**AC servo motor, 2.9 kW, 400 V class**

**Who needs it**
- Builders of machine tools and transfer lines, for feed and transfer axes run from a separate servo amplifier.
- They want steady torque at low speed, short bursts of high torque and exact position, in dirty and wet surroundings.

**Performance**
- 18.6 N m continuous at 1500 r/min; 45.1 N m peak; 3000 r/min top speed.
- Amplifier: 400 V three-phase, 11.9 A rated, 28 A peak.
- Position: 1,048,576 counts a turn. The rotor angle is known at power-up, without movement or a battery.
- Shaft load: 1470 N radial at the middle of the shaft end, 490 N axial either way.
- Bearing life: 20,000 h at rated speed and full radial load.

**Must fit**
- Flange 180 mm square, pilot 114.3 h7 and 3.2 mm high, four M12 bolts on a 200 mm circle.
- Shaft end 35 mm (+0.01/0), 76 mm long, key 10 x 8 x 60, M12 thread in the end.
- Power plug: size 22 round, four pins. Encoder plug: ten pins.

**Limits**
- Length at most 265 mm with the shaft; at most 150 mm from the axis to the top of the connectors.
- Mass at most 15 kg.

**Environment and service**
- 40 °C air, no fan, insulation class F.
- IP67 except at the shaft, which must keep out dust and oil mist.
- The encoder can be changed from the rear without opening the motor.

**Business**
- 10,000 a year. A middle-priced product: cost matters, but not above life or accuracy.
- We machine, wind and assemble. The trade's usual suppliers offer castings, forgings, pressings, extrusions, mouldings, sheet metal, magnets, electronics and standard parts.

---

**What the numbers ask for**

I take the radial load at the middle of the key, 45 mm in front of the flange, so it levers on the front bearing. Peak torque needs 45.1 / 28 = 1.61 N m/A, and rated torque 18.6 / 11.9 = 1.56 N m/A. With no fan, all heat leaves through the housing and flange. One encoder count is 1.24 arc seconds, so small movements of the sensor matter.

**Decisions**

1. **Magnets on the rotor, one coil on each tooth.**
   - Magnets need no rotor current, which suits a closed motor. I choose ten poles and twelve teeth.
   - A distributed winding is the alternative. Its coils span a pole, about 40 mm at mid-slot, and at 45 degrees rise 20 mm past the core before the bundle's thickness is added. Tooth coils rise 13.5 mm. The longer ends might still fit in 265 mm, but they add copper that makes no torque.

2. **Winding and magnetic circuit.**
   - The core is 50 mm long and 106 mm inside; the rotor is 104 mm across, so the gap is 1 mm.
   - Each coil has 90 turns of 1.1 mm copper. Two pairs in parallel make a phase, so 180 turns are in series.
   - At an estimated 0.9 T, flux per pole is 2 x 0.9 x 0.0525 x 0.05 / 5 = 0.945 mWb. Torque is 1.5 x 5 x 0.933 x 180 x 0.000945 x √2 = 1.7 N m/A.
   - Each wire carries 11.9 / 2 = 5.95 A over 0.95 mm², or 6.3 A/mm². The back voltage at 3000 r/min is 2π x 250 x 0.933 x 180 x 0.000945 x √1.5 = 305 V between lines, which leaves a margin for the drop under load.
   - Cogging repeats every 360 / 60 = 6 degrees, so two magnet rows are staggered by 3 degrees. That cancels its main wave; the ripple left at low speed is to be measured. One rotor sheet serves both: the second stack is turned over.
   - At 3000 r/min an 18 g magnet pulls outwards with about 88 N, or 0.14 MPa over its 26 x 25 mm bond. A 0.3 mm glass band backs up the glue.

3. **A frame between two brackets.**
   - A one-piece cast pot would save a joint. At 1 degree of draft, though, its 65 mm long bore would taper by 1.1 mm on the radius, all to be machined away.
   - An extruded 6063 frame has parallel walls, and its eight ribs give metal for the M8 screws.
   - Spigots of 168 mm centre both brackets; dowels in 4.2 mm holes only clock them.
   - At 10 N m each M8 screw clamps with about 6 kN. At a friction of 0.13, four hold 4 x 6,000 x 0.0925 x 0.13 = 290 N m at that joint, against 45.1.

4. **Holding the stator.**
   - Twelve segments close into a ring, and the frame is shrunk on with 0.12 mm of grip on the radius. Aluminium opens by 0.00091 mm a kelvin more than steel, so 0.047 mm is left at 100 °C.
   - A 4 x 4 x 40 key clocks the ring. A shoulder in front and four lugs behind shut the stack in.

5. **Bearings.**
   - Bearing centres are 86.5 mm apart, and the load is 65.5 mm ahead of the front one. It carries 1470 x 152 / 86.5 = 2,580 N.
   - At 1500 r/min, 20,000 h is 1,800 million turns, which needs a rating of 2.58 x 1,800^(1/3) = 31.4 kN. A 6208 at about 30.7 kN falls short, with 18,700 h; a 6209 at 33.2 kN gives 23,600 h. Ratings differ by a few percent between makers, so the order must state the 31.4 kN.
   - The 6209 is fixed by a shaft collar, a circlip, the bracket and a screwed keeper. The rear 6206 floats under a 120 N wave washer, so the shaft can grow.
   - Both outer rings sit in shrunk-in steel rings, because an aluminium seat would open as it warms.

6. **Shaft.**
   - It is C45. Bending at the 34.4 mm relief beside the shoulder is 1470 x 42 mm = 61.7 N m, or 15 MPa; peak torque adds 5.6 MPa of shear.
   - The seal runs on a 44.95 mm land, to be hardened, at 7 m/s at top speed. It is fluoro rubber, for a shaft estimated at up to 108 °C.

7. **An encoder with bearings of its own.**
   - A disc fixed straight to the shaft is simpler. But 0.01 mm of sideways play at its 16.69 mm track is 124 arc seconds, or 100 counts.
   - The hub therefore carries two bonded, preloaded 6802 bearings and the case. A flat spring stops the case turning.
   - The disc has 512 lines, to be interpolated by 2,048 for 1,048,576 counts. An absolute track gives the angle at rest.

8. **Insulation and connections.**
   - PPSU films line and divide the slots; PPS-GF40 end pieces hold the coils. The hot spot is estimated at 138 °C, against 155 °C for class F.
   - Four copper bars lie 2.5 mm apart in a moulded trough filled with epoxy. Loose crimped joints could move towards the rotor.

9. **Leads and sealing.**
   - Three 2.5 mm² leads run from the bars through the connector box, with a separate earth lead to the rear bracket. Each has a slack loop, so the receptacle can be lifted out for soldering.
   - Five thin wires join the encoder plug to its receptacle. No cable crosses the turning joint.
   - O-rings of 1.5 mm cord lie in 1.15 mm grooves at the frame spigots, a squeeze of 23 percent. Another seals the encoder cover, and flat gaskets lie under both receptacles.

**How each family is made**

- **Front bracket:** gravity die cast A356, for its solid 18 mm flange corners; machined at every fit.
- **Rear bracket, encoder cover and case:** pressure die cast A380, with draft and thin, even walls.
- **Frame:** extruded, sawn, bored, broached for the key, tapped.
- **Stator and rotor sheets, bus bars, keeper, balance rings, coupling:** stamped, so each is flat or rolled from flat.
- **Shaft, encoder hub, seat rings:** turned; running seats on shaft and hub are ground, with reliefs at the shoulders.
- **End insulators, connection ring, encoder lid:** injection moulded with draft.
- **Slot films:** hot formed with 1 mm bends. **Label, pads, gaskets:** die cut.
- **Bought:** bearings, seal, O-rings, circlips, washers, keys, screws, magnets, wire, glass disc, receptacles.

**Order of assembly**

1. Bond the segment stacks, insulate and wind them in pairs, add separators and close the ring.
2. Fit the connection ring and bars, join the wires, pour the resin, varnish and bake.
3. Heat the frame to 180 °C and shrink it over the stator; finish the spigot seats afterwards.
4. Fit seat ring, bearing and keeper in the front bracket, with the keeper screws in plain view.
5. Build and balance the rotor, press on the rear bearing, press the shaft into the front bearing and fit the circlip through the seal's seat.
6. Guide the rotor into the stator and fit the front screws. Screw the earth lead into the rear bracket, lay in the wave washer, pass the phase leads through the connector box and fit the bracket.
7. Solder and fit the power receptacle.
8. Fit the encoder, plug it in, store its zero and close the cover.
9. Press in the greased seal; add key and label.

For service, four cover screws give access to the encoder. Two pry notches help lift the cover off its O-ring.

**Check against the brief**

| Target | Verdict |
|---|---|
| 18.6 N m at 11.9 A | 20 N m calculated; to be tested with hot magnets |
| 45.1 N m at 28 A | 47 N m before saturation; to be tested |
| 3000 r/min on 400 V | 305 V of back voltage; to be tested under load |
| 1,048,576 counts, angle at power-up | The tracks allow it, but it isn't shown: the sensor and interpolator are not in the model yet and must be chosen; accuracy to be tested |
| 1470 N and 490 N | Met: 15 MPa bending in the shaft, or 46 MPa if tripled for the notch, against a fatigue limit of about 250 MPa for C45; and 490 / 6 = 82 N on each keeper screw, where even a class 4.6 M3 bears about 1,100 N |
| 20,000 h | Met for fatigue: 23,600 h at the front bearing, which carries the most, if it is rated at 33.2 kN; grease life to be tested |
| Flange, shaft and plugs | Met: flange 180 mm, pilot 114.29 x 3.2 mm, four 13.5 mm holes on 200 mm; shaft end 35.005 x 76 mm, key 10 x 8 x 60, M12; size 22 with four pins, and ten pins |
| 265 mm long, 150 mm above axis | Met: 239 and 134 mm |
| 15 kg | Met: 13.5 kg |
| Class F in 40 °C air, no fan | To be tested; estimate 138 °C |
| IP67, dust and oil mist at the shaft | To be tested |
| Encoder changed from the rear | Met; a new encoder needs its zero stored again |
| Middle price at 10,000 a year | Not costed; parts and labour must be priced before release |

**Weak spots**

- The stator grip may vary by 0.04 mm. At the low end only 0.007 mm is left at 100 °C, and the segments are not welded, so a hot torque test must cover that case. If the ring moves, the tolerance of the frame's bore must be narrowed.
- Bearing life halves if the motor always runs at 3000 r/min under full load.
- The winding has no temperature sensor; the amplifier must calculate overload. This stays open until the buyer confirms that theirs does; otherwise a sensor must be added to the winding.
- The encoder board is drawn without its chips; its circuit must be checked separately before boards are ordered.

design.py (build123d, millimetres) builds the pieces and their assembly, and ends with product, the parts list, where each made piece names the folder of its shop programs. Its other words: bodies: what moves as one, the first standing still; joins: how the copies of a body hold; joints: a tree, each at 0 in the pose drawn; cables: drawn only; order: each copy with the way it comes from, and how far; show: about six seconds of the product at work; stands: false if it is held, hung or bolted down; mounted: what a wall, door or bench holds; in_place: wound, tied or threaded where it sits; carries: the load of its use; yearly: how many are made in a year; spec: the ratings, loads, sizes and flows of such a product; drives: what moves each axis; tools: tool points with their payload. Part 1 of 3:

FILE: design.py
"""Flange-mounted AC servo motor: 2.9 kW, 18.6 N m at 1500 r/min, 11.9 A, 400 V, 20-bit encoder.

Pieces are drawn with the shaft along +z, +y up and +x to the far side. Stations (names ending
in _Z) are measured along the shaft from the flange face."""

import math
from functools import cache

from build123d import *


# ---------------------------------------------------------------- housing outline
FLANGE = 180
FLANGE_T = 18
FLANGE_CORNER = 30
BARREL_R = 87
RIB_IN, RIB_OUT = 35, 54  # a rib's flanks, from the centre line
RIB_EDGE, RIB_BLEND = 1.5, 3
FRAME_FRONT_Z, FRAME_REAR_Z = -21, -86
BODY_END_Z = -124
COVER_END_Z = -160
FRAME_L = FRAME_FRONT_Z - FRAME_REAR_Z
STOCK, POURED_STOCK = 0.6, 1  # on the machined faces of pressure and gravity die castings
DRAFT, CORE_DRAFT = 1, 2.5
LEAD = 0.5  # lead-in chamfers
PLAY = 0.04  # off the radius of the ring that centres the cover
PIN_GRIP = 0.03  # off the holes of dowels and the width of keyways in the shaft

TIE_R = 92.5  # circle of the M8 frame screws
FRONT_TIE_ANGLE, REAR_TIE_ANGLE = 60, 30
TIE_D, TIE_HOLE, TIE_THREAD, TIE_DRILL = 8, 9, 21, 25  # depths
DOWEL_D, DOWEL_L, DOWEL_SUNK, DOWEL_HOLE = 4, 12, 8, 4.2  # clocks each bracket, and leaves the centring to its spigot
FRONT_DOWEL_ANGLE, REAR_DOWEL_ANGLE = REAR_TIE_ANGLE + 270, FRONT_TIE_ANGLE + 180
PIN_D, PIN_L, PIN_SUNK, PIN_HOLE, PIN_PLAY = 2, 6, 4, 1.985, 0.05  # clock the encoder's hub and board
SPIGOT_R, SPIGOT_L = 84, 6  # 168 H6/k6, a transition fit that keeps both bearings on the stator's axis
GLAND_W, GLAND_DEEP, GLAND_AT = 2, 1.15, 1.5  # grooves for 1.5 mm O-rings
CORD = 1.5

# ---------------------------------------------------------------- front bracket
PILOT_R, PILOT_H = 114.29 / 2, 3.2  # 114.3 h7, the standard pilot of a 180 flange
BOLT_R, BOLT_HOLE = 100, 13.5  # for M12 bolts
JACK_R, JACK_ANGLE, JACK_D = 102, 37, 6
NOTCH_W, NOTCH_DEEP = 19, 11.5
RELIEF_R, RELIEF_DEEP = 78, 0.3
UNDERCUT_W, UNDERCUT_DEEP = 4, 0.8
RECESS_R, RECESS_Z = 52, -6
BOSS_R, BOSS_Z = 38.5, 2
MOUTH_R = 34
SEAL_R, SEAL_W, SEAL_SEAT_Z = 31, 8, -8.3  # seat of a 45 x 62 x 8 seal, depth
SEAL_LAND_D, SEAL_GRIP = 44.95, 0.25  # the bearing passes over the land without scoring it; the seal's rubber rim is oversize
SEAL_LEAD_D, SEAL_LEAD_L, SEAL_LEAD_BLEND = 41.5, 3, 2  # the collar's 30 degree lead-in for the lip, to ISO 6194-1
LIP_R, LIP_Z = 30, -10.2  # the seal's stop; the spread circlip passes it
FRONT_WALL = 5
FRONT_ROOM_R = 80.5
FRONT_HUB_R = 49.5
WEB_T, WEB_Z = 3, -16  # inner ribs
KEEPER_R, KEEPER_BORE_R, KEEPER_T = 52.5, 38.5, 3
KEEPER_SCREW_R, KEEPER_SCREWS, KEEPER_SCREW_ANGLE, KEEPER_BOSS_D = 48, 6, 30, 8  # driven from the motor side into blind holes
KEEPER_SINK, KEEPER_HEAD = 6.9, 6.72  # countersink and head, ISO 10642 M3
M4_HOLE, M3_HOLE, M2_5_HOLE = 4.5, 3.4, 2.7

# ---------------------------------------------------------------- bearings: bore, outside, width
FRONT_BEARING = (45, 85, 19)  # 6209
REAR_BEARING = (30, 62, 16)  # 6206
FRONT_BEARING_Z, REAR_BEARING_Z = -11, -99  # front faces
KEEPER_Z = FRONT_BEARING_Z - FRONT_BEARING[2]
FRONT_HUB_Z = KEEPER_Z + 0.3  # the outer ring (19 +0/-0.12) stands 0.13 proud at least, so the keeper always clamps it
SEAT_RING_T, SEAT_RING_GRIP = 2, 0.09  # steel seats, shrunk in: they grip to 120 C
FRONT_SEAT_R, REAR_SEAT_R = FRONT_BEARING[1] / 2 + SEAT_RING_T, REAR_BEARING[1] / 2 + SEAT_RING_T
WAVE = (52.3, 61.6, 0.7, 2.8)  # bore, outside, thickness, height: 120 N from a free height of 4.5
WAVE_SEAT_Z = REAR_BEARING_Z - REAR_BEARING[2] - WAVE[3]
CLIP_T, CLIP_SLOT, CLIP_GROOVE = 1.75, 1.85, 42.5  # DIN 471, 45 mm

# ---------------------------------------------------------------- rear bracket, from its joint face
REAR_L = FRAME_REAR_Z - BODY_END_Z
PLATE_T, LUG_T = 4.5, 14
LUG_PIN_R, LUG_PIN_ANGLE = 87.5, 35
CONE_R, CONE_END_R, CONE_L = 85, 75.5, 37.5
REAR_WALL = 3.5
REAR_ROOM_R = 80.6
FINS, FIN_PITCH, FIN_FIRST = 12, 7, 45.5  # a row ends at the screw lug; the far row is the near one turned over
FIN_R, FIN_END_R = 86, 84
FIN_T, FIN_END_T = 4, 2.8
REAR_HUB_R, REAR_HUB_FRONT = 38, 12
REAR_HOLE_R = 16.5
PAD_R = 55.5  # machined seat of the cover
RING_R, RING_BORE_R, RING_H = 36, 31, 5.5  # centres the cover
COVER_SCREW_R, COVER_SCREW_ANGLE = 50, 30
COUPLING_SCREW_R, COUPLING_BOSS_D, COUPLING_BOSS_H = 31.5, 7, 6.5  # two bosses hold the encoder's coupling
INNER_BOSS_D = 9
EARTH_AT, EARTH_DEEP = (46, 0), 26
M4_THREAD, M4_DRILL = 7.5, 9.5
BOX, BOX_TOP, BOX_CORNER, BOX_BLEND = 41, 111, 3, 3
BOX_Z = -108
BOX_HEEL = (76, 93)  # heights between which the box's back leans out
BOX_MOUTH, BOX_THROAT = (34, 34), (31, 27)

# ---------------------------------------------------------------- encoder cover, from its joint face
COVER_L = BODY_END_Z - COVER_END_Z
COVER_R, COVER_END_R, COVER_WALL = 39.5, 37.6, 2.5
EAR_R, EAR_H = 4.2, 13
PRY_R, PRY_W, PRY_H = 43.5, 6, 1.5  # notches under two ears, outside the O-ring
PEDESTAL, PEDESTAL_X, PEDESTAL_TOP = 24, 20, 43  # carries the encoder receptacle
PEDESTAL_BLEND = 2
SIGNAL_Z = -148
SIGNAL_HOLE = 15

# ---------------------------------------------------------------- receptacles
GASKET_T, GASKET_SET = 1.2, 1  # free, and as the screws' torque squeezes it
POWER_HOLES, POWER_FLANGE_T, POWER_H = 31.8, 3, 22  # MIL-DTL-5015 shell 22
POWER_THREAD_R, POWER_PITCH = 34.9 / 2, 25.4 / 18  # 1 3/8-18 UNEF
POWER_NOSE_R, POWER_BORE_R, POWER_TAIL_R = 16, 14.8, 15
POWER_PIN_PITCH, POWER_PIN_D, POWER_CUP = 9.6, 3.6, 16  # solder cups
POWER_PIN = {"A": 3, "B": 2, "C": 1, "D": 0}  # insert 22-22: clockwise from the key, seen on the pins
SIGNAL_HOLES, SIGNAL_FLANGE_T, SIGNAL_H, SIGNAL_CUP = 18, 2.5, 17, 11
SIGNAL_PINS = [(x, y) for y, xs in ((2.8, (-2.8, 0, 2.8)), (0, (-4.2, -1.4, 1.4, 4.2)), (-2.8, (-2.8, 0, 2.8))) for x in xs]
M3_THREAD, M3_DRILL = 8.5, 10.5
LABEL_L, LABEL_W, LABEL_T, LABEL_Z = 36, 25, 0.2, -57

# ---------------------------------------------------------------- stator
TEETH = 12
SHEET_T, SHEETS = 0.5, 100
STACK = SHEET_T * SHEETS
STACK_FRONT_Z = -36
STACK_REAR_Z = STACK_FRONT_Z - STACK
STATOR_R, STATOR_BORE_R = 80, 53
# The frame grips the closed ring of segments by 0.12 on the radius, +-0.04; its seat opens by 0.0009 a kelvin, so 0.047 is left at 100 C.
# A segment's back gives 0.045 of that. It is also 0.039 wider than a twelfth, which makes the free ring larger by the other 0.075.
SHRINK, BACK_GRIP = 0.12, 0.045
FLANK_GRIP = 2 * math.pi * (SHRINK - BACK_GRIP) / TEETH
STATOR_KEY, NOTCH_Y, STATOR_KEYWAY_R = (4, 4, 40), 77.8, 82  # DIN 6885 A; it clocks the stator
STATOR_KEY_ANGLE, STATOR_KEY_Z, STATOR_KEY_PLAY = -75, -58, 0.05  # from the top, behind a tooth
STOP_R, STOP_W, STOP_GAP = 77.5, 5, 0.8  # four lugs in the rear bracket shut the stack in
SHOULDER_R = 78.5
YOKE_Y, TOOTH_W = 70.5, 15
SHOE_W, SHOE_Y, SHOE_ROOT_Y = 22, 52.9, 55
SLOT_CORNER = 1
TONGUE_AT, TONGUE_R = 76.5, 1.2
PEG_Y, PEG_HOLE = 74.5, 3
LINER_T, LINER_LAP = 0.25, 2.8  # a liner laps both insulators: 3 mm from the coil round its edge to the core
LINER_L = STACK + 2 * LINER_LAP
LINER_TAIL = 1
SEPARATOR_L, SEPARATOR_END_Y, SEPARATOR_FOOT, SEPARATOR_GAP = 72, 53.3, 7, 0.05  # two lie back to back in each slot
INSULATOR_STEP = LINER_LAP + 0.2
INSULATOR_T, INSULATOR_H, CHEEK_T = 4, 14, 2
CHEEK_GAP = 6
WINDOW, WINDOW_Y = 10, 63
WIRE_D = 1.2  # 1.1 of copper under grade 2 enamel
COIL_Y = 55.5
COIL_LAYERS = (6, 6, 6, 7, 7, 7, 8, 8, 8, 9, 9, 9)  # 90 turns, row by row from the bore; 0.3 is left under the separator
LAYER = WIRE_D * math.cos(math.radians(30))
COIL_END_Y, COIL_END_BEND, LINK_D = COIL_Y + 1.5 * WIRE_D, 3 * WIRE_D, 1.8
CARRIER_Z = STACK_REAR_Z - INSULATOR_H
CARRIER_FLOOR, CARRIER_WALL, CARRIER_LUG = 1.5, 1.8, 1.6
APRON_R, TROUGH_R, TROUGH_H = 39, 55, 11  # the apron shuts the leads' channel off from the rotor; the trough is filled with resin
BAR_T, BAR_W = 1, 4
BAR_R, BAR_PITCH = 61, 3.5
TAB_H, PRONG_W, JOINT_H = 4, 1.5, 7.5  # each wire lies in a fork, 1.4 above the other bars
BAR_TAIL = 5  # degrees past the last tab
# radius, angles of the coil tabs and of the lead's lug (from the top)
BARS = {
    "Star": (BAR_R, (15, 75, 135, 195, 255, 315), None),
    "U": (BAR_R + BAR_PITCH, (-15, 165), -5),
    "V": (BAR_R + 2 * BAR_PITCH, (-135, 45), 5),
    "W": (BAR_R + 3 * BAR_PITCH, (-75, 105), 25),
}
LEAD_D, LEAD_CORE, LEAD_BEND = 3.2, 2.1, 11
LANE_Z = -113.3  # the leads' slack lies between the trough and the rear bracket's ribs
INNER_LOOP, OUTER_LOOP = (44.5, 64), (41, 67.5)  # radii of a lead's way out and back

# ---------------------------------------------------------------- rotor
SHAFT_END_Z, SHAFT_END_D, SHAFT_SHOULDER_Z = 79, 35.005, 3  # 35 +0.01/0
KEY, KEY_DEEP, KEY_Z = (10, 8, 60), 5, 45  # DIN 6885 A
END_TAP, END_THREAD, END_DRILL = 12, 25, 31
KEY_ANGLE = 180  # the key lies underneath
COLLAR_D, CORE_D, REAR_SHOULDER_D, NECK_D, STUB_D = 56, 50, 37, 20, 10
BEARING_GRIP, CORE_GRIP = 0.012, 0.04  # k6 and a press fit, on the diameter
CORE_KEY, CORE_KEY_DEEP, CORE_KEYWAY = (8, 7, STACK), 4, 3.3  # DIN 6885 A
RELIEF_W, RELIEF_CUT = 2, 0.3  # grinding reliefs
CORE_RELIEF_W = 1  # leaves a land that centres the front balance ring
POLES, SKEW = 10, 3
CORE_FLAT, CORE_R = 46.9, 49.6
CORE_HOLE, CORE_HOLE_R = 6, 37
MAGNET_W, MAGNET_T, MAGNET_EDGE, MAGNET_GLUE = 26, 4.7, 1.7, 0.1
ROTOR_R, SLEEVE_T = 52, 0.3
BALANCE_T, BALANCE_HOLE, BALANCE_HOLE_R = 2, 12, 40
COLLAR_Z = STACK_FRONT_Z + BALANCE_T
NECK_Z = REAR_BEARING_Z - REAR_BEARING[2] - 1
HUB_Z, STUB_L, HUB_PIN_R = -118, 10, 7

# ---------------------------------------------------------------- encoder, rearwards from the hub's seat on the shaft
# A unit with bearings of its own: it rides on the shaft's stub, and a flexible coupling keeps its case from turning.
ENCODER_BEARING, ENCODER_BEARING_AT, SPACER_L = (15, 24, 5), 5, 3  # 6802
ENCODER_WAVE = (15.3, 18.6, 0.25, 1)  # preloads the pair with 25 N
ENCODER_CLIP_T, ENCODER_CLIP_SLOT, ENCODER_CLIP_GROOVE = 1, 1.1, 14.3  # DIN 471, 15 mm
ENCODER_CLIP_AT = ENCODER_BEARING_AT - ENCODER_WAVE[3] - ENCODER_CLIP_T
HUB_SHOULDER = ENCODER_BEARING_AT + 2 * ENCODER_BEARING[2] + SPACER_L
BOND_PLAY = 0.02  # all four rings are bonded under the preload, so the disc has no play against the sensor
HUB_SEAT_D = ENCODER_BEARING[0] - BOND_PLAY
HUB_R, HUB_SHOULDER_R, HUB_FLANGE_R, HUB_L = 8, 8.5, 12, 22.5
HUB_FLANGE = (19, 20.5)
HUB_SCREW_AT, HUB_SCREW_ROOM, HUB_NOTCH = 15, 7.6, 2.3
DISC_R, DISC_T, DISC_PLAY = 19, 1, 0.1  # its track is centred to 0.002 on the turning hub before the glue is cured
TRACK_R = 16.69  # 512 lines at the sensor's pitch of 0.2048
COUPLING_AT = HUB_Z - BODY_END_Z + COUPLING_BOSS_H
COUPLING_R, COUPLING_W, COUPLING_T, COUPLING_EAR = 27, 2, 0.3, 6
CASE_R, CASE_WALL, CASE_NOSE_R, CASE_LIP_R, CASE_LIP_T = 28, 2.2, 14.3, 11.2, 1
CASE_FLOOR = COUPLING_AT + COUPLING_T + 1
POST_R, POST_D = 23, 6
BOARD_SCREW_ANGLES, BOARD_PIN_ANGLE, LID_SCREW_ANGLES = (40, 150, 310), 215, (90, 270)  # the board fits one way only
M2_5_THREAD, M2_5_DRILL = 5.5, 7
BOARD_SEAT, BOARD_R, BOARD_T, BOARD_HOLE_R, BOARD_PLAY = 24.2, 26.5, 1.6, 4.5, 0.1  # the sensor stands 1.8 over the disc
CASE_RIM = BOARD_SEAT + BOARD_T
LID_ROOM, LID_T = 3.4, 1.5
HEADER_AT, HEADER_PITCH, HEADER_PINS = (-15, 0), 2, 5  # Harwin Datamate L-Tek
HEADER, PLUG_H = (14.1, 4, 5.6), 8
CONTACT_D, CONTACT_H, CONTACT_TAIL, CONTACT_HOLE = 0.5, 5, 3, 0.8

SPRING_WASHERS = {8: (12.7, 2), 4: (7, 1.2), 3: (5.6, 1)}  # DIN 7980: outside, thickness
UP = (Align.CENTER, Align.CENTER, Align.MIN)
DOWN = (Align.CENTER, Align.CENTER, Align.MAX)


# ================================================================ sketch helpers
def tan(degrees):
    return math.tan(math.radians(degrees))


def polar(radius, degrees):
    return radius * math.cos(math.radians(degrees)), radius * math.sin(math.radians(degrees))


def circle_of(radius, count, start):
    return [polar(radius, start + 360 * k / count) for k in range(count)]


def square_of(side):
    return [(x * side / 2, y * side / 2) for x, y in ((1, 1), (-1, 1), (-1, -1), (1, -1))]


def outline(points, plane=Plane.XY):
    """A closed figure through (u, v) or (u, v, corner radius)."""
    corners = [p[:2] for p in points]
    area = sum(a[0] * b[1] - a[1] * b[0] for a, b in zip(corners, corners[1:] + corners[:1]))
    with BuildSketch(plane) as figure:
        Polygon(*(corners if area > 0 else corners[::-1]), align=None)
        for u, v, *radius in points:
            if radius:
                fillet(figure.vertices().sort_by_distance((u, v, 0))[0], radius[0])
    return figure.sketch


def section(points):
    """Half a round piece, through (radius, z) or (radius, z, corner radius)."""
    return outline(points, Plane.XZ)


def spigot(radius, root, length, way):
    """From root to tip of a spigot with its O-ring groove and lead-in, as (radius, z)."""
    gland = [(radius, GLAND_AT), (radius - GLAND_DEEP, GLAND_AT), (radius - GLAND_DEEP, GLAND_AT + GLAND_W), (radius, GLAND_AT + GLAND_W)]
    steps = [(radius, 0), *gland, (radius, length - 2 * LEAD), (radius - LEAD, length)]
    return [(u, root + way * v) for u, v in steps]


def barrel_outline(z, closed_sides=False):
    """The barrel with its eight ribs; the rear plate runs straight between the side ribs."""
    with BuildSketch(Plane.XY.offset(z)) as figure:
        Circle(BARREL_R)
        middle = (RIB_IN + RIB_OUT) / 2
        with Locations((middle, 0), (-middle, 0)):
            Rectangle(RIB_OUT - RIB_IN, FLANGE)
        with Locations((0, middle), (0, -middle)):
            Rectangle(FLANGE, RIB_OUT - RIB_IN)
        if closed_sides:
            Rectangle(FLANGE, 2 * RIB_OUT)
        corners = [v for v in figure.vertices() if math.hypot(v.X, v.Y) > BARREL_R + 1]
        fillet([v for v in figure.vertices() if v not in corners], RIB_BLEND)
        fillet([figure.vertices().sort_by_distance(v)[0] for v in corners], RIB_EDGE)
    return figure.sketch


def sector(radius, thickness, start, end):
    """A piece of a ring between two angles from the top."""
    with BuildSketch() as figure:
        with BuildLine():
            angles = (start + 90, (start + end) / 2 + 90, end + 90)
            inner, outer = ([polar(radius + side * thickness / 2, a) for a in angles] for side in (-1, 1))
            ThreePointArc(*inner)
            ThreePointArc(*outer)
            Line(inner[0], outer[0])
            Line(inner[2], outer[2])
        make_face()
    return figure.sketch


def level(y, x=0, z=0):
    """A plane that looks up, at height y over (x, z)."""
    return Plane(origin=(x, y, z), x_dir=(1, 0, 0), z_dir=(0, 1, 0))


def blind_hole(d, thread, drill, pitch):
    """A tapped hole below z = 0: thread at its major diameter, core hole and drill point."""
    core = round(d - pitch + 0.01, 1) / 2
    with BuildPart() as hole:
        revolve(section([(0, 0), (d / 2, 0), (d / 2, -thread), (core, -thread), (core, -drill), (0, -drill - core * tan(20))]), Axis.Z)
    return hole.part


def keeper_screws():
    return circle_of(KEEPER_SCREW_R, KEEPER_SCREWS, KEEPER_SCREW_ANGLE)


def coupling_screws():
    return circle_of(COUPLING_SCREW_R, 2, 0)


def contacts():
    return [(HEADER_PITCH * (k - (HEADER_PINS - 1) / 2), 0) for k in range(HEADER_PINS)]


def posts(*angles):
    return [polar(POST_R, a) for a in angles]


# ================================================================ housing
@cache
def front_casting():
    """Poured in a gravity die, as the flange is solid at its corners."""
    seat_r, slope = FRONT_SEAT_R, tan(CORE_DRAFT)
    hub_end, ring_end = FRONT_HUB_Z - POURED_STOCK, FRAME_FRONT_Z - SPIGOT_L - POURED_STOCK
    floor, step_r = RECESS_Z - FRONT_WALL, RECESS_R + FRONT_WALL
    with BuildPart() as casting:
        with BuildSketch(Plane.XY.offset(-FLANGE_T)):
            RectangleRounded(FLANGE, FLANGE, FLANGE_CORNER)
        extrude(amount=FLANGE_T + POURED_STOCK, taper=DRAFT)
        extrude(barrel_outline(-FLANGE_T), amount=FRAME_FRONT_Z + FLANGE_T - POURED_STOCK)
        # pilot and spigot
        revolve(section([(0, PILOT_H + POURED_STOCK), (PILOT_R + POURED_STOCK, PILOT_H + POURED_STOCK), (PILOT_R + 1.3, 0), (0, 0)]), Axis.Z)
        revolve(section([(0, FRAME_FRONT_Z), (SPIGOT_R + 1.3, FRAME_FRONT_Z), (SPIGOT_R + POURED_STOCK, ring_end), (0, ring_end)]), Axis.Z)
        # recess round the seal boss
        top = PILOT_H + POURED_STOCK
        revolve(section([(BOSS_R - 0.2, top), (RECESS_R + 0.1, top), (RECESS_R - 0.6, RECESS_Z, 1), (BOSS_R + 0.6, RECESS_Z, 1)]), Axis.Z, mode=Mode.SUBTRACT)
        # room for the coil ends
        revolve(section([(0, hub_end), (FRONT_ROOM_R, hub_end), (FRONT_ROOM_R + slope * (hub_end + FRONT_WALL), -FRONT_WALL, 3), (step_r + 1, -FRONT_WALL, 2), (step_r - 1, floor, 2), (0, floor)]), Axis.Z, mode=Mode.SUBTRACT)
        # bearing hub with the keeper's bosses and eight ribs
        with BuildSketch(Plane.XY.offset(floor + 1)) as hub:
            Circle(FRONT_HUB_R + 0.7)
            with Locations(keeper_screws()):
                Circle(KEEPER_BOSS_D / 2 + 0.7)
            fillet(hub.vertices().filter_by(lambda v: min(abs(v.X), abs(v.Y)) > 1 and math.hypot(v.X, v.Y) < FRONT_HUB_R + 1), 2)
        extrude(amount=hub_end - floor - 1, taper=2)
        with BuildSketch(Plane.XY.offset(-FRONT_WALL + 1)):
            with PolarLocations((step_r + FRONT_ROOM_R) / 2, 8):
                Rectangle(FRONT_ROOM_R - step_r + 4, WEB_T + 1)
        extrude(amount=WEB_Z + FRONT_WALL - 1, taper=2)
        with BuildSketch(Plane.XY.offset(floor + 1)):
            with PolarLocations((seat_r + step_r) / 2 + 2, 8):
                Rectangle(step_r - seat_r, WEB_T + 1 + 2 * tan(2) * RECESS_Z)
        extrude(amount=WEB_Z - floor - 1, taper=2)
        # cored bores
        revolve(section([(0, top), (SEAL_R - 1, top), (SEAL_R - 1.5, SEAL_SEAT_Z + POURED_STOCK), (LIP_R - POURED_STOCK, SEAL_SEAT_Z + POURED_STOCK), (LIP_R - POURED_STOCK, LIP_Z - 1.8), (seat_r - 1.8, LIP_Z - 1.8, 1.5), (seat_r - 1, hub_end), (0, hub_end)]), Axis.Z, mode=Mode.SUBTRACT)
        with Locations([(x, y, POURED_STOCK) for x, y in circle_of(BOLT_R, 4, 45)]):
            Cone(BOLT_HOLE / 2 - 1.7, BOLT_HOLE / 2 - 1, FLANGE_T + POURED_STOCK, align=DOWN, mode=Mode.SUBTRACT)
        # open pockets for the frame screws' heads
        with BuildSketch(Plane.XY.offset(-NOTCH_DEEP)):
            with PolarLocations(0, 4):
                with Locations(Vector(polar(TIE_R, FRONT_TIE_ANGLE)) + (0, NOTCH_W / 2)):
                    SlotCenterToCenter(NOTCH_W, NOTCH_W - 0.8, rotation=90)
        extrude(amount=NOTCH_DEEP + 1, taper=-2, mode=Mode.SUBTRACT)
    return casting.part


def make_front_bracket():
    seat_r, groove_r = FRONT_SEAT_R, PILOT_R + UNDERCUT_W
    tip = FRAME_FRONT_Z - SPIGOT_L
    turned = [
        (LIP_R, LIP_Z), (LIP_R, SEAL_SEAT_Z), (SEAL_R, SEAL_SEAT_Z), (SEAL_R, -2 * LEAD), (SEAL_R + LEAD, 0), (MOUTH_R, 0), (MOUTH_R, BOSS_Z),
        (RECESS_R - 2, BOSS_Z), (RECESS_R - 2, PILOT_H), (PILOT_R - LEAD, PILOT_H), (PILOT_R, PILOT_H - LEAD),
        (PILOT_R, -UNDERCUT_DEEP), (groove_r, -UNDERCUT_DEEP), (groove_r, -RELIEF_DEEP), (RELIEF_R, -RELIEF_DEEP), (RELIEF_R, 0),
        (FLANGE, 0), (FLANGE, FRAME_FRONT_Z), *spigot(SPIGOT_R, FRAME_FRONT_Z, SPIGOT_L, -1), (RELIEF_R, tip), (RELIEF_R, FRONT_HUB_Z),
        (seat_r + LEAD, FRONT_HUB_Z), (seat_r, FRONT_HUB_Z + 2 * LEAD), (seat_r, FRONT_BEARING_Z), (KEEPER_BORE_R, FRONT_BEARING_Z), (KEEPER_BORE_R, LIP_Z),
    ]
    with BuildPart() as bracket:
        add(front_casting())
        revolve(section(turned), Axis.Z, mode=Mode.INTERSECT)
        with Locations(circle_of(BOLT_R, 4, 45)):
            Hole(BOLT_HOLE / 2)
        with Locations(circle_of(JACK_R, 4, JACK_ANGLE)):
            Hole(JACK_D / 2)
        with Locations(circle_of(TIE_R, 4, FRONT_TIE_ANGLE)):
            Hole(TIE_HOLE / 2)
        with Locations([Location((x, y, FRONT_HUB_Z), (180, 0, 0)) for x, y in keeper_screws()]):
            add(blind_hole(3, M3_THREAD, M3_DRILL, 0.5), mode=Mode.SUBTRACT)
        with Locations((*polar(TIE_R, FRONT_DOWEL_ANGLE), FRAME_FRONT_Z)):
            Cylinder(DOWEL_HOLE / 2, DOWEL_SUNK, align=UP, mode=Mode.SUBTRACT)
    return bracket.part


def frame_bore():
    """The frame's inside from its rear end to its front end, as (radius, z)."""
    seat, shoulder = SPIGOT_L + LEAD, STACK_FRONT_Z - FRAME_FRONT_Z
    return [
        (SPIGOT_R + LEAD, -FRAME_L), (SPIGOT_R, 2 * LEAD - FRAME_L), (SPIGOT_R, seat - FRAME_L), (STATOR_R + LEAD, seat - FRAME_L), (STATOR_R, seat + 2 * LEAD - FRAME_L),
        (STATOR_R, shoulder - RELIEF_W), (STATOR_R + RELIEF_CUT, shoulder - RELIEF_W), (STATOR_R + RELIEF_CUT, shoulder), (SHOULDER_R, shoulder),
        (SHOULDER_R, -seat), (SPIGOT_R, -seat), (SPIGOT_R, -2 * LEAD), (SPIGOT_R + LEAD, 0),
    ]


def make_frame():
    """Its spigot seats and holes are finished after it is shrunk over the stator; here they are cut before."""
    with BuildPart() as frame:
        extrude(barrel_outline(0), amount=-FRAME_L)
        revolve(section([(0, -FRAME_L), *frame_bore(), (0, 0)]), Axis.Z, mode=Mode.SUBTRACT)
        with BuildSketch():  # the stator's keyway
            Rectangle(STATOR_KEY[0] + STATOR_KEY_PLAY, STATOR_KEYWAY_R, rotation=STATOR_KEY_ANGLE, align=(Align.CENTER, Align.MIN))
        extrude(amount=-FRAME_L, mode=Mode.SUBTRACT)
        for z, tilt, screws, dowel in ((0, 0, FRONT_TIE_ANGLE, FRONT_DOWEL_ANGLE), (-FRAME_L, 180, REAR_TIE_ANGLE, REAR_DOWEL_ANGLE)):
            with Locations([Location((x, y, z), (tilt, 0, 0)) for x, y in circle_of(TIE_R, 4, screws)]):
                add(blind_hole(TIE_D, TIE_THREAD, TIE_DRILL, 1.25), mode=Mode.SUBTRACT)
            with Locations(Location((*polar(TIE_R, dowel), z), (tilt, 0, 0))):
                Cylinder((DOWEL_D - PIN_GRIP) / 2, DOWEL_SUNK, align=DOWN, mode=Mode.SUBTRACT)
    return frame.part


def fin(y):
    """One cooling fin on the +x side, thinner and lower towards the rear."""
    with BuildPart() as blade:
        for z, radius, thickness in ((-PLATE_T, FIN_R, FIN_T), (-CONE_L, FIN_END_R, FIN_END_T)):
            tip, root = math.sqrt(radius**2 - y**2), PAD_R - 5
            with BuildSketch(Plane.XY.offset(z)):
                with Locations(((tip + root) / 2, y)):
                    SlotOverall(tip - root, thickness)
        loft(ruled=True)
        fillet(blade.faces().sort_by(Axis.Z)[0].edges(), 1.1)
    return blade.part


def foot(side, size, *stations):
    """The blend between an upright flank and a cone, through stations of (z, the cone's radius, the flank's x)."""
    with BuildPart() as blend:
        for z, radius, flank in stations:
            x = flank + side * size
            y = math.sqrt((radius + size) ** 2 - x**2)
            sunk = (radius - 1) / (radius + size)
            with BuildSketch(Plane.XY.offset(z)):
                add(outline([(x, y), (flank - side, y), (flank - side, y * sunk), (x * sunk, y * sunk)]))
                with Locations((x, y)):
                    Circle(size + 0.1, mode=Mode.SUBTRACT)
        loft(ruled=True)
    return blend.part


def box_pocket():
    """The way for the leads through the connector box."""
    middle = BOX_Z - FRAME_REAR_Z
    with BuildPart() as pocket:
        for y, z, size in ((BOX_TOP + STOCK, middle, BOX_MOUTH), (BOX_HEEL[0] - 8, middle + 2.5, BOX_THROAT)):
            with BuildSketch(level(y, z=z)) as figure:
                Rectangle(*size)
                chamfer(figure.vertices(), 7.5)
                fillet(figure.vertices(), 3)
        loft(ruled=True)
    return pocket.part


@cache
def rear_room():
    """The inside of the rear bracket, before hub and ribs."""
    top, floor = SPIGOT_L + STOCK, REAR_WALL - CONE_L
    with BuildPart() as room:
        revolve(section([(0, top), (REAR_ROOM_R + 0.3, top), (REAR_ROOM_R - 0.2, -PLATE_T - 3, 10), (CONE_END_R - REAR_WALL + 0.8, floor, 2), (0, floor)]), Axis.Z)
        with BuildSketch(Plane.XY.offset(-STOP_GAP)):
            with PolarLocations(STOP_R, 4, FRONT_TIE_ANGLE):
                RectangleRounded(2 * STOP_W, STOP_W, 1, align=(Align.MIN, Align.CENTER))
        extrude(amount=floor + 5, taper=-DRAFT, mode=Mode.SUBTRACT)
    return room.part


@cache
def rear_casting():
    top, floor, box_z = SPIGOT_L + STOCK, REAR_WALL - CONE_L, BOX_Z - FRAME_REAR_Z
    seat_r, seat_z = REAR_SEAT_R, WAVE_SEAT_Z - FRAME_REAR_Z
    pad_z, ring_z = -REAR_L - STOCK, -REAR_L - RING_H
    with BuildPart() as casting:
        extrude(barrel_outline(-PLATE_T, closed_sides=True), amount=PLATE_T + STOCK, taper=DRAFT)
        revolve(section([
            (0, top), (SPIGOT_R + STOCK, top), (SPIGOT_R + 1, 0), (CONE_R, 0), (CONE_R, -PLATE_T), (CONE_END_R, -CONE_L, 1), (PAD_R + 0.3, -CONE_L), (PAD_R, pad_z),
            (RING_R + 1, pad_z), (RING_R + STOCK, ring_z), (RING_BORE_R + 0.4, ring_z), (RING_BORE_R, pad_z), (0, pad_z),
        ]), Axis.Z)
        with Locations([(x, y, pad_z) for x, y in coupling_screws()]):
            Cone(COUPLING_BOSS_D / 2, COUPLING_BOSS_D / 2 + 0.3, COUPLING_BOSS_H, align=DOWN)
        # screw lugs
        with BuildSketch(Plane.XY.offset(-PLATE_T)):
            with PolarLocations(0, 4):
                with Locations((FLANGE / 2, RIB_IN)):
                    RectangleRounded(FLANGE / 2 - RIB_OUT + 2, RIB_OUT - RIB_IN, RIB_EDGE, align=(Align.MAX, Align.MIN))
        extrude(amount=PLATE_T - LUG_T, taper=DRAFT)
        fillet(casting.edges().filter_by_position(Axis.Z, -LUG_T - 0.01, -LUG_T + 0.01).filter_by(lambda e: e.geom_type == GeomType.LINE or e.length < 3), 0.8)
        with Locations([(x, y, STOCK) for x, y in circle_of(TIE_R, 4, REAR_TIE_ANGLE)]):
            Cone(TIE_HOLE / 2 - 1, TIE_HOLE / 2 - 0.4, LUG_T + STOCK, align=DOWN, mode=Mode.SUBTRACT)
        with Locations([(x, y, STOCK) for x, y in circle_of(LUG_PIN_R, 4, LUG_PIN_ANGLE)]):  # lightening
            Cone(1.3, 1.7, LUG_T - REAR_WALL, align=DOWN, mode=Mode.SUBTRACT)
        # fins
        with PolarLocations(0, 2):
            add([fin(FIN_PITCH * k - FIN_FIRST) for k in range(FINS)])
        # connector box
        half, lean = BOX / 2, BOX * tan(DRAFT)
        corners = [(half + lean, -half, BOX_CORNER), (half, half, BOX_CORNER), (-half, half, BOX_CORNER), (-half - lean, -half, BOX_CORNER)]
        extrude(outline(corners, level(BOX_TOP + STOCK, z=box_z)), amount=BOX_HEEL[0] - 8 - BOX_TOP)
        heel = [(BOX_HEEL[1], box_z - half), (BOX_HEEL[0], -CONE_L), (PAD_R + 5, -CONE_L), (PAD_R + 5, box_z - BOX), (BOX_HEEL[1], box_z - BOX)]
        extrude(outline(heel, Plane.YZ), amount=BOX, both=True, mode=Mode.SUBTRACT)
        add([foot(side, BOX_BLEND, (-PLATE_T, CONE_R, side * (half + 0.7)), (1 - CONE_L, CONE_END_R + 0.3, side * (half + 0.1))) for side in (1, -1)])
        add(rear_room(), mode=Mode.SUBTRACT)
        add(box_pocket(), mode=Mode.SUBTRACT)
        # bearing hub, ribs and bosses
        revolve(section([(0, STOCK - REAR_HUB_FRONT), (REAR_HUB_R - 0.5, STOCK - REAR_HUB_FRONT), (REAR_HUB_R + 0.5, floor, 2), (REAR_HUB_R + 4, floor), (REAR_HUB_R + 4, floor - 1), (0, floor - 1)]), Axis.Z)
        with BuildSketch(Plane.XY.offset(floor - 1)):
            with PolarLocations((seat_r + CONE_END_R) / 2 + 1, 8, COVER_SCREW_ANGLE):
                Rectangle(CONE_END_R - seat_r - 3, WEB_T + 0.5)
        extrude(amount=5, taper=CORE_DRAFT)
        with Locations([(x, y, floor - 1) for x, y in circle_of(COVER_SCREW_R, 4, COVER_SCREW_ANGLE) + [EARTH_AT]]):
            Cone(INNER_BOSS_D / 2 + 0.4, INNER_BOSS_D / 2, 1 - floor - EARTH_DEEP, align=UP)
        revolve(section([(0, 0), (seat_r - 0.2, 0), (seat_r - 0.4, STOCK - REAR_HUB_FRONT), (seat_r - 1.2, seat_z + STOCK), (REAR_HOLE_R - 0.4, seat_z + STOCK), (REAR_HOLE_R - 0.9, pad_z), (0, pad_z)]), Axis.Z, mode=Mode.SUBTRACT)
    return casting.part


def make_rear_bracket():
    seat_r, seat_z = REAR_SEAT_R, WAVE_SEAT_Z - FRAME_REAR_Z
    ring_z, boss_z, box_z = -REAR_L - RING_H, -REAR_L - COUPLING_BOSS_H, BOX_Z - FRAME_REAR_Z
    turned = [
        (REAR_HOLE_R, boss_z), (REAR_HOLE_R, seat_z), (seat_r, seat_z), (seat_r, -REAR_HUB_FRONT - 2 * LEAD), (seat_r + LEAD, -REAR_HUB_FRONT),
        (PAD_R, -REAR_HUB_FRONT), (PAD_R, SPIGOT_L), *spigot(SPIGOT_R, 0, SPIGOT_L, 1)[::-1], (FLANGE, 0), (FLANGE, ring_z), (PAD_R + 2, ring_z), (PAD_R + 2, -REAR_L),
        (RING_R - PLAY, -REAR_L), (RING_R - PLAY, ring_z + 2 * LEAD), (RING_R - PLAY - 2 * LEAD, boss_z),
    ]
    with BuildPart() as bracket:
        add(rear_casting())
        revolve(section(turned), Axis.Z, mode=Mode.INTERSECT)
        with Locations(level(BOX_TOP, z=box_z)):
            Box(2 * BOX, 2 * BOX, 2, align=UP, mode=Mode.SUBTRACT)
            with Locations(square_of(POWER_HOLES)):
                add(blind_hole(3, M3_THREAD, M3_DRILL, 0.5), mode=Mode.SUBTRACT)
        with Locations(circle_of(TIE_R, 4, REAR_TIE_ANGLE)):
            Hole(TIE_HOLE / 2)
        with Locations(polar(TIE_R, REAR_DOWEL_ANGLE)):
            Hole(DOWEL_HOLE / 2)
        seats = [(x, y, -REAR_L) for x, y in circle_of(COVER_SCREW_R, 4, COVER_SCREW_ANGLE)] + [(x, y, boss_z) for x, y in coupling_screws()]
        with Locations([Location(seat, (180, 0, 0)) for seat in seats]):
            add(blind_hole(3, M3_THREAD - 1, M3_DRILL - 1, 0.5), mode=Mode.SUBTRACT)
        with Locations((*EARTH_AT, -EARTH_DEEP)):
            add(blind_hole(4, M4_THREAD, M4_DRILL, 0.7), mode=Mode.SUBTRACT)
    return bracket.part


@cache
def cover_room():
    with BuildPart() as room:
        revolve(section([(0, STOCK), (RING_R - 0.5, STOCK), (RING_R - 1.7, COVER_WALL - COVER_L, 1.5), (0, COVER_WALL - COVER_L)]), Axis.Z)
    return room.part


@cache
def cover_casting():
    middle, half = SIGNAL_Z - BODY_END_Z, PEDESTAL / 2
    with BuildPart() as casting:
        revolve(section([(0, STOCK), (COVER_R, STOCK), (COVER_END_R, -COVER_L, 1.5), (0, -COVER_L)]), Axis.Z)
        with BuildSketch(Plane.XY.offset(STOCK)):
            with PolarLocations(COVER_SCREW_R - 10, 4, COVER_SCREW_ANGLE):
                SlotCenterToCenter(20, 2 * EAR_R)
        extrude(amount=-EAR_H - STOCK, taper=DRAFT)
        # pedestal of the encoder receptacle
        lean, levels = PEDESTAL * tan(DRAFT), []
        for y, front in ((PEDESTAL_TOP + STOCK, half + lean), (half + STOCK, half + lean + (PEDESTAL_TOP - half) * tan(2))):
            corners = [(half + lean, -front), (half, half, 1.5), (-half, half, 1.5), (-half - lean, -front)]
            levels.append(outline(corners, level(y, PEDESTAL_X, middle)))
        loft(levels, ruled=True)
        cone, flank = (COVER_R - COVER_END_R) / (COVER_L + STOCK), PEDESTAL_X - half
        add(foot(-1, PEDESTAL_BLEND, *[(z, COVER_R + cone * (z - STOCK), flank - (z + COVER_L) * tan(DRAFT)) for z in (middle + half, 1.5 - COVER_L)]))
        add(cover_room(), mode=Mode.SUBTRACT)
        with Locations(level(PEDESTAL_TOP + STOCK, PEDESTAL_X, middle)):
            Cone(SIGNAL_HOLE / 2 - 0.5, SIGNAL_HOLE / 2 + 0.5, PEDESTAL + 4, align=DOWN, mode=Mode.SUBTRACT)
    return casting.part


def make_encoder_cover():
    seat, groove = RING_H + LEAD, RING_R + GLAND_DEEP
    gland = [(RING_R, -GLAND_AT), (groove, -GLAND_AT), (groove, -GLAND_AT - GLAND_W), (RING_R, -GLAND_AT - GLAND_W)]
    with BuildPart() as cover:
        add(cover_casting())
        revolve(section([(0, 1), (FLANGE, 1), (FLANGE, 0), (RING_R + LEAD, 0), (RING_R, -LEAD), *gland, (RING_R, -seat), (0, -seat)]), Axis.Z, mode=Mode.SUBTRACT)
        with Locations(circle_of(COVER_SCREW_R, 4, COVER_SCREW_ANGLE)):
            Hole(M3_HOLE / 2)
        with PolarLocations(PRY_R, 2, COVER_SCREW_ANGLE):
            Box(PRY_W, 3 * EAR_R, PRY_H, align=DOWN, mode=Mode.SUBTRACT)
        with Locations(level(PEDESTAL_TOP, PEDESTAL_X, SIGNAL_Z - BODY_END_Z)):
            Box(PEDESTAL + 4, PEDESTAL + 4, 2, align=UP, mode=Mode.SUBTRACT)
            with Locations(square_of(SIGNAL_HOLES)):
                add(blind_hole(2.5, M2_5_THREAD, M2_5_DRILL, 0.45), mode=Mode.SUBTRACT)
    return cover.part


def make_bearing_keeper():
    """Its countersinks centre it; it is screwed down in plain view, before the shaft is pressed in."""
    with BuildPart() as keeper:
        with BuildSketch():
            Circle(KEEPER_R)
            Circle(KEEPER_BORE_R, mode=Mode.SUBTRACT)
        extrude(amount=KEEPER_T)
        with Locations([(x, y, KEEPER_T) for x, y in keeper_screws()]):
            CounterSinkHole(M3_HOLE / 2, KEEPER_SINK / 2, counter_sink_angle=90)
    return keeper.part


def plain_ring(bore, outside, length, lead):
    """It goes in with z = 0 first; both its outside and its bore have a lead-in."""
    r, big = bore / 2, outside / 2
    with BuildPart() as ring:
        revolve(section([(r, 0), (big - lead, 0), (big, 2 * lead), (big, length), (r + lead, length), (r, length - 2 * lead)]), Axis.Z)
    return ring.part


# bore, outside, length, lead-in. A seat ring is honed to H6 once it is in its bracket; here it is turned to size
FRONT_SEAT_RING = (FRONT_BEARING[1], 2 * FRONT_SEAT_R + SEAT_RING_GRIP, FRONT_BEARING_Z - FRONT_HUB_Z, LEAD)
REAR_SEAT_RING = (REAR_BEARING[1], 2 * REAR_SEAT_R + SEAT_RING_GRIP, FRAME_REAR_Z - REAR_HUB_FRONT - WAVE_SEAT_Z, LEAD)
ENCODER_SPACER = (2 * CASE_LIP_R - 1, ENCODER_BEARING[1] - 0.1, SPACER_L, 0.15)


def make_front_seat_ring():
    return plain_ring(*FRONT_SEAT_RING)


def make_rear_seat_ring():
    return plain_ring(*REAR_SEAT_RING)


def gasket(side, corner, bore, holes, hole):
    with BuildPart() as sheet:
        with BuildSketch():
            RectangleRounded(side, side, corner)
            Circle(bore / 2, mode=Mode.SUBTRACT)
            with Locations(square_of(holes)):
                Circle(hole / 2, mode=Mode.SUBTRACT)
        extrude(amount=GASKET_T)
    return sheet.part


def make_power_gasket():
    return gasket(BOX, BOX_CORNER, 2 * POWER_TAIL_R + 0.5, POWER_HOLES, 3.2)


def make_signal_gasket():
    return gasket(PEDESTAL, 1.5, SIGNAL_HOLE - 0.5, SIGNAL_HOLES, 2.6)


def make_label():
    """The rating label, blank. It is stuck on flat, and is drawn and made with the barrel's curve."""
    with BuildPart() as label:
        extrude(sector(BARREL_R + LABEL_T / 2, LABEL_T, -15, 15), amount=LABEL_L, both=True)
        with BuildSketch(level(BARREL_R)):
            RectangleRounded(LABEL_W, LABEL_L, 0.5)
        extrude(amount=5, both=True, mode=Mode.INTERSECT)
    return label.part


# ================================================================ stator
def make_stator_sheet():
    """One T-shaped segment; its tongue lies in the next one's groove."""
    half = 180 / TEETH
    flank = [(y * tan(half) + FLANK_GRIP / 2 / math.cos(math.radians(half)), y) for y in (YOKE_Y, BARREL_R)]
    side = [(SHOE_W / 2, STATOR_BORE_R - 3), (SHOE_W / 2, SHOE_Y), (TOOTH_W / 2, SHOE_ROOT_Y, SLOT_CORNER), (TOOTH_W / 2, YOKE_Y, SLOT_CORNER), *flank]
    with BuildPart() as sheet:
        with BuildSketch():
            Circle(STATOR_R + BACK_GRIP)
            Circle(STATOR_BORE_R, mode=Mode.SUBTRACT)
            add(outline(side + [(-p[0], *p[1:]) for p in side[::-1]]), mode=Mode.INTERSECT)
            with Locations(polar(TONGUE_AT, 90 + half)):
                Circle(TONGUE_R)
            with Locations(polar(TONGUE_AT, 90 - half)):
                Circle(TONGUE_R + 0.03, mode=Mode.SUBTRACT)
            with Locations((0, PEG_Y)):
                Circle(PEG_HOLE / 2, mode=Mode.SUBTRACT)
            with Locations((0, NOTCH_Y)):
                Rectangle(STATOR_KEY[0] + STATOR_KEY_PLAY, STATOR_KEY[1], align=(Align.CENTER, Align.MIN), mode=Mode.SUBTRACT)
        extrude(amount=SHEET_T)
    return sheet.part


def liner_path():
    """The liner's outside: along yoke, tooth and shoe, and on past the shoe's tip."""
    root, tip = Vector(TOOTH_W / 2, SHOE_ROOT_Y), Vector(SHOE_W / 2, SHOE_Y)
    end = tip + (tip - root).normalized() * LINER_TAIL
    return [(YOKE_Y * tan(180 / TEETH) - LEAD, YOKE_Y), (TOOTH_W / 2, YOKE_Y), (root.X, root.Y), (end.X, end.Y)]


def separator_path():
    """The separator's outside: up the slot's middle, and back along the liner."""
    end, corner = [(y * tan(180 / TEETH) - SEPARATOR_GAP, y) for y in (SEPARATOR_END_Y, YOKE_Y - LINER_T)]
    return [end, corner, (corner[0] - SEPARATOR_FOOT, corner[1])]


def formed_film(points, length):
    """Film that lies inside a path which turns left."""
    with BuildPart() as film:
        with BuildSketch():
            with BuildLine():
                path = FilletPolyline(*points, radius=SLOT_CORNER)
                offset(path, amount=LINER_T, side=Side.LEFT)
            make_face()
        extrude(amount=length / 2, both=True)
    return film.part


def make_slot_liner():
    return formed_film(liner_path(), LINER_L)


def make_phase_separator():
    """Covers a coil's side out to its ends; its foot laps the liner, and shuts off the joint between two segments."""
    return formed_film(separator_path(), SEPARATOR_L)

def make_end_insulator():
    """Lies on a tooth's end, pegged to the yoke; two cheeks hold the coil."""
    rail, inner, outer = TOOTH_W / 2 + LINER_T, COIL_Y - 0.2, YOKE_Y - LINER_T
    wide, narrow = outer * tan(180 / TEETH) - 1.2, inner * tan(180 / TEETH) - 1.6
    side = [(narrow, inner - CHEEK_T, 0.5), (narrow, inner, 0.5), (rail, inner), (rail, outer), (wide, outer, 0.5), (wide, outer + CHEEK_T + 0.5, 0.5), (CHEEK_GAP, PEG_Y + 2.7, 2)]
    with BuildPart() as insulator:
        extrude(outline(side + [(-p[0], *p[1:]) for p in side[::-1]]), amount=INSULATOR_T)
        fillet(insulator.edges().filter_by(Axis.Y).group_by(Axis.Z)[-1].filter_by(lambda e: e.length > WINDOW), 1)
        with BuildSketch(Plane.XY.offset(INSULATOR_T)):
            with Locations((0, inner - CHEEK_T / 2)):
                RectangleRounded(2 * narrow, CHEEK_T, 0.5)
            with GridLocations(wide + CHEEK_GAP / 2, 0, 2, 1):
                with Locations((0, outer + CHEEK_T / 2)):
                    RectangleRounded(wide - CHEEK_GAP / 2, CHEEK_T, 0.5)
        extrude(amount=INSULATOR_H - INSULATOR_T, taper=DRAFT)
        _, *corners, end = liner_path()
        slot = [(TOOTH_W * 2, YOKE_Y), *[(*p, SLOT_CORNER) for p in corners], end, (TOOTH_W * 2, end[1])]
        for way in (1, -1):
            extrude(outline([(way * p[0], *p[1:]) for p in slot]), amount=INSULATOR_STEP, mode=Mode.SUBTRACT)
        with BuildSketch():
            with Locations((0, WINDOW_Y)):
                RectangleRounded(WINDOW, WINDOW, 1.5)
        extrude(amount=INSULATOR_T, mode=Mode.SUBTRACT)
        with Locations((0, PEG_Y)):
            Cylinder(PEG_HOLE / 2 - 0.1, 2, align=DOWN)
        chamfer(insulator.edges().group_by(Axis.Z)[0], 0.3)
    return insulator.part


def make_heat_pad():
    """Carries heat from the coil's end to the tooth."""
    with BuildPart() as pad:
        with BuildSketch():
            RectangleRounded(WINDOW - 0.3, WINDOW - 0.3, 1.5)
        extrude(amount=INSULATOR_T)
    return pad.part


def coil_build(row):
    return WIRE_D + (COIL_LAYERS[row] - 1) * LAYER


def make_coil():
    """Wound row by row on the insulated tooth; the turns of one row are drawn as one."""
    width, length = TOOTH_W + 2 * LINER_T, STACK + 2 * INSULATOR_T
    with BuildPart() as coil:
        for row in range(len(COIL_LAYERS)):
            build = coil_build(row)
            with BuildPart() as turns:
                with BuildSketch(level(COIL_Y + row * WIRE_D)):
                    RectangleRounded(width + 2 * build, length + 2 * build, 1 + build)
                extrude(amount=WIRE_D)
                chamfer(turns.edges().group_by(Axis.Y)[0] + turns.edges().group_by(Axis.Y)[-1], 0.35)
        with BuildSketch(level(COIL_Y)):
            RectangleRounded(width, length, 1)
        extrude(amount=WIRE_D * len(COIL_LAYERS), mode=Mode.SUBTRACT)
    return coil.part


def trough_walls():
    """From the inner rim outwards, each wall as four corners (radius, z); the low ones part the bars."""
    radii = [TROUGH_R] + [BAR_R + BAR_PITCH * (k - 0.5) for k in range(len(BARS) + 1)]
    walls = []
    for r in radii:
        high = TROUGH_H if r in (radii[0], radii[-1]) else CARRIER_FLOOR + BAR_W
        root, tip = CARRIER_WALL / 2, CARRIER_WALL / 2 - 0.15
        walls.append([(r - root, -CARRIER_FLOOR), (r - tip, -high), (r + tip, -high), (r + root, -CARRIER_FLOOR)])
    return walls


def bar_ends(name):
    tabs = BARS[name][1]
    return tabs[0] - BAR_TAIL, tabs[-1] + BAR_TAIL


def forks(name):
    """A bar's forks: angle, and the wire that lies in it."""
    _, tabs, lug = BARS[name]
    return sorted([(a, WIRE_D) for a in tabs] + [(lug, LEAD_CORE)] * (lug is not None))


def make_connection_ring():
    """A trough with a groove and two stops for each bus bar; lugs drop between the insulators' cheeks."""
    comb, lugs = [p for wall in trough_walls() for p in wall], [lug for _, _, lug in BARS.values() if lug is not None]
    with BuildPart() as ring:
        revolve(section([(APRON_R, 0), (APRON_R + 0.1, -CARRIER_FLOOR), *comb, (comb[-1][0], 0)]), Axis.Z)
        with BuildSketch(Plane.XY.offset(-CARRIER_FLOOR)):
            for name, (radius, _, _) in BARS.items():
                start, end = bar_ends(name)
                for angle in (start - 0.9, end + 0.9):
                    with PolarLocations(radius, 1, 90 + angle):
                        Rectangle(BAR_PITCH, CARRIER_WALL)
        extrude(amount=1 - BAR_W, taper=2)
        with BuildSketch():
            with PolarLocations(YOKE_Y + CHEEK_T / 2, TEETH, 180 / TEETH):
                RectangleRounded(CARRIER_LUG, CHEEK_GAP - 0.2, 0.5)
        extrude(amount=2.5, taper=3)
        # funnels for the coil ends
        with PolarLocations(COIL_END_Y, TEETH, 180 / TEETH):
            Cone(WIRE_D / 2 + 0.05, WIRE_D, CARRIER_FLOOR, align=DOWN, mode=Mode.SUBTRACT)
        # notches that hold the three leads
        half, floor = LEAD_D / 2 + 0.05, LEAD_D / 2 + 0.05 - JOINT_H
        notch = [(half, floor, half - 0.1), (half + 0.2, -TROUGH_H), (-half - 0.2, -TROUGH_H), (-half, floor, half - 0.1)]
        for angle in lugs:
            extrude(outline(notch, Plane.XZ.offset(-TROUGH_R)).rotate(Axis.Z, angle), amount=CARRIER_WALL, both=True, mode=Mode.SUBTRACT)
    return ring.part


def make_ring_resin():
    """Poured over bars, forks and the leads' ends; what runs down into the grooves and between the prongs is not drawn."""
    inner, low, *_, outer = trough_walls()
    edge = CARRIER_FLOOR + BAR_W
    brim = outer[0][0] + (outer[1][0] - outer[0][0]) * BAR_W / (TROUGH_H - CARRIER_FLOOR)
    with BuildPart() as resin:
        revolve(section([inner[2], inner[3], low[0], low[1], (brim, -edge), outer[1]]), Axis.Z)
        for name, (radius, tabs, lug) in BARS.items():
            with BuildSketch(Plane.XY.offset(-edge)):
                for angle, wire_d in forks(name):
                    half = math.degrees((wire_d / 2 + PRONG_W) / radius)
                    add(sector(radius, BAR_T, angle - half, angle + half))
            extrude(amount=-TAB_H, mode=Mode.SUBTRACT)
            with BuildPart(mode=Mode.PRIVATE) as way:
                with BuildLine(Plane.YZ):
                    FilletPolyline((COIL_END_Y, 0), (COIL_END_Y, -JOINT_H), (radius, -JOINT_H), radius=COIL_END_BEND)
                with BuildSketch():
                    with Locations((0, COIL_END_Y)):
                        Circle(WIRE_D / 2 + 0.05)
                sweep()
            add([way.part.rotate(Axis.Z, angle) for angle in tabs], mode=Mode.SUBTRACT)
            if lug is not None:
                with Locations(Rot(0, 0, lug) * level(radius, z=-JOINT_H).location):
                    Cylinder(LEAD_D / 2 + 0.05, radius - TROUGH_R, align=DOWN, mode=Mode.SUBTRACT)
    return resin.part


@cache
def bus_bar(name):
    radius = BARS[name][0]
    with BuildPart() as bar:
        extrude(sector(radius, BAR_T, *bar_ends(name)), amount=-BAR_W)
        for angle, wire_d in forks(name):
            slot, half = (math.degrees(w / radius) for w in (wire_d / 2, wire_d / 2 + PRONG_W))
            extrude(sector(radius, BAR_T, angle - half, angle + half), amount=-BAR_W - TAB_H)
            with BuildSketch(Plane.XY.offset(CARRIER_FLOOR - JOINT_H + wire_d / 2)):
                add(sector(radius, 2 * BAR_T, angle - slot, angle + slot))
            extrude(amount=-TAB_H, mode=Mode.SUBTRACT)
    return bar.part


def make_star_bar():
    return bus_bar("Star")


def make_u_bar():
    return bus_bar("U")


def make_v_bar():
    return bus_bar("V")


def make_w_bar():
    return bus_bar("W")


# ================================================================ rotor
def shaft_steps():
    """From the output end back: diameter, front station, rear station, whether it is a ground seat."""
    core_end = STACK_REAR_Z - BALANCE_T - 1
    return [
        (SHAFT_END_D, SHAFT_END_Z, SHAFT_SHOULDER_Z, True),
        (FRONT_BEARING[0] + BEARING_GRIP, SHAFT_SHOULDER_Z, KEEPER_Z, True),
        (COLLAR_D, KEEPER_Z, COLLAR_Z, False),
        (CORE_D + CORE_GRIP, COLLAR_Z, core_end, True),
        (REAR_SHOULDER_D, core_end, REAR_BEARING_Z, False),
        (REAR_BEARING[0] + BEARING_GRIP, REAR_BEARING_Z, NECK_Z, True),
        (NECK_D, NECK_Z, HUB_Z, False),
        (STUB_D - 0.01, HUB_Z, HUB_Z - STUB_L, True),
    ]


def relief_width(shoulder):
    return CORE_RELIEF_W if shoulder == COLLAR_Z else RELIEF_W


def seal_land():
    """The collar's lead-in cone, its rounded edge and the land that the lip runs on, as (radius, z)."""
    return [(SEAL_LEAD_D / 2, SHAFT_SHOULDER_Z), (SEAL_LAND_D / 2, SHAFT_SHOULDER_Z - SEAL_LEAD_L, SEAL_LEAD_BLEND), (SEAL_LAND_D / 2, FRONT_BEARING_Z)]


def make_shaft():
    points = []
    for d, front, rear, ground in shaft_steps():
        r = d / 2
        free, shoulder, way = (front, rear, -1) if front > KEEPER_Z else (rear, front, 1)
        step = [(r - LEAD, free), (r, free + way * LEAD)]
        if ground:
            relief = shoulder - way * relief_width(shoulder)
            step += [(r, relief), (r - RELIEF_CUT, relief), (r - RELIEF_CUT, shoulder)]
        else:
            step += [(r, shoulder)]
        points += step if way < 0 else step[::-1]
    with BuildPart() as shaft:
        revolve(section([(0, SHAFT_END_Z), *points, (0, HUB_Z - STUB_L)]), Axis.Z)
        with BuildSketch(Plane.XY.offset(FRONT_BEARING_Z)):  # circlip groove
            Circle(COLLAR_D / 2)
            Circle(CLIP_GROOVE / 2, mode=Mode.SUBTRACT)
        extrude(amount=CLIP_SLOT, mode=Mode.SUBTRACT)
        revolve(section([*seal_land(), (COLLAR_D / 2, FRONT_BEARING_Z), (COLLAR_D / 2, SHAFT_SHOULDER_Z)]), Axis.Z, mode=Mode.SUBTRACT)
        with Locations((0, HUB_PIN_R, HUB_Z)):
            Cylinder(PIN_HOLE / 2, PIN_SUNK, align=UP, mode=Mode.SUBTRACT)
        for (width, _, length), y, z in keyways():
            with BuildSketch(level(y, z=z)):
                SlotOverall(length - PIN_GRIP, width - PIN_GRIP, rotation=90)
            extrude(amount=width, mode=Mode.SUBTRACT)
        with Locations((0, 0, SHAFT_END_Z)):
            add(blind_hole(END_TAP, END_THREAD, END_DRILL, 1.8), mode=Mode.SUBTRACT)
            Cone(END_TAP / 2, END_TAP / 2 + LEAD, LEAD / tan(30), align=DOWN, mode=Mode.SUBTRACT)  # centre
        with Locations(Location((0, 0, HUB_Z - STUB_L), (180, 0, 0))):
            add(blind_hole(4, M4_THREAD + 1, M4_DRILL + 2, 0.7), mode=Mode.SUBTRACT)
            Cone(2, 2 + LEAD, LEAD / tan(30), align=DOWN, mode=Mode.SUBTRACT)
    return shaft.part


def keyways():
    """Each key, the height of its keyway's floor and its middle station."""
    return [(KEY, round(SHAFT_END_D) / 2 - KEY_DEEP, KEY_Z), (CORE_KEY, CORE_D / 2 - CORE_KEY_DEEP, STACK_FRONT_Z - STACK / 2)]
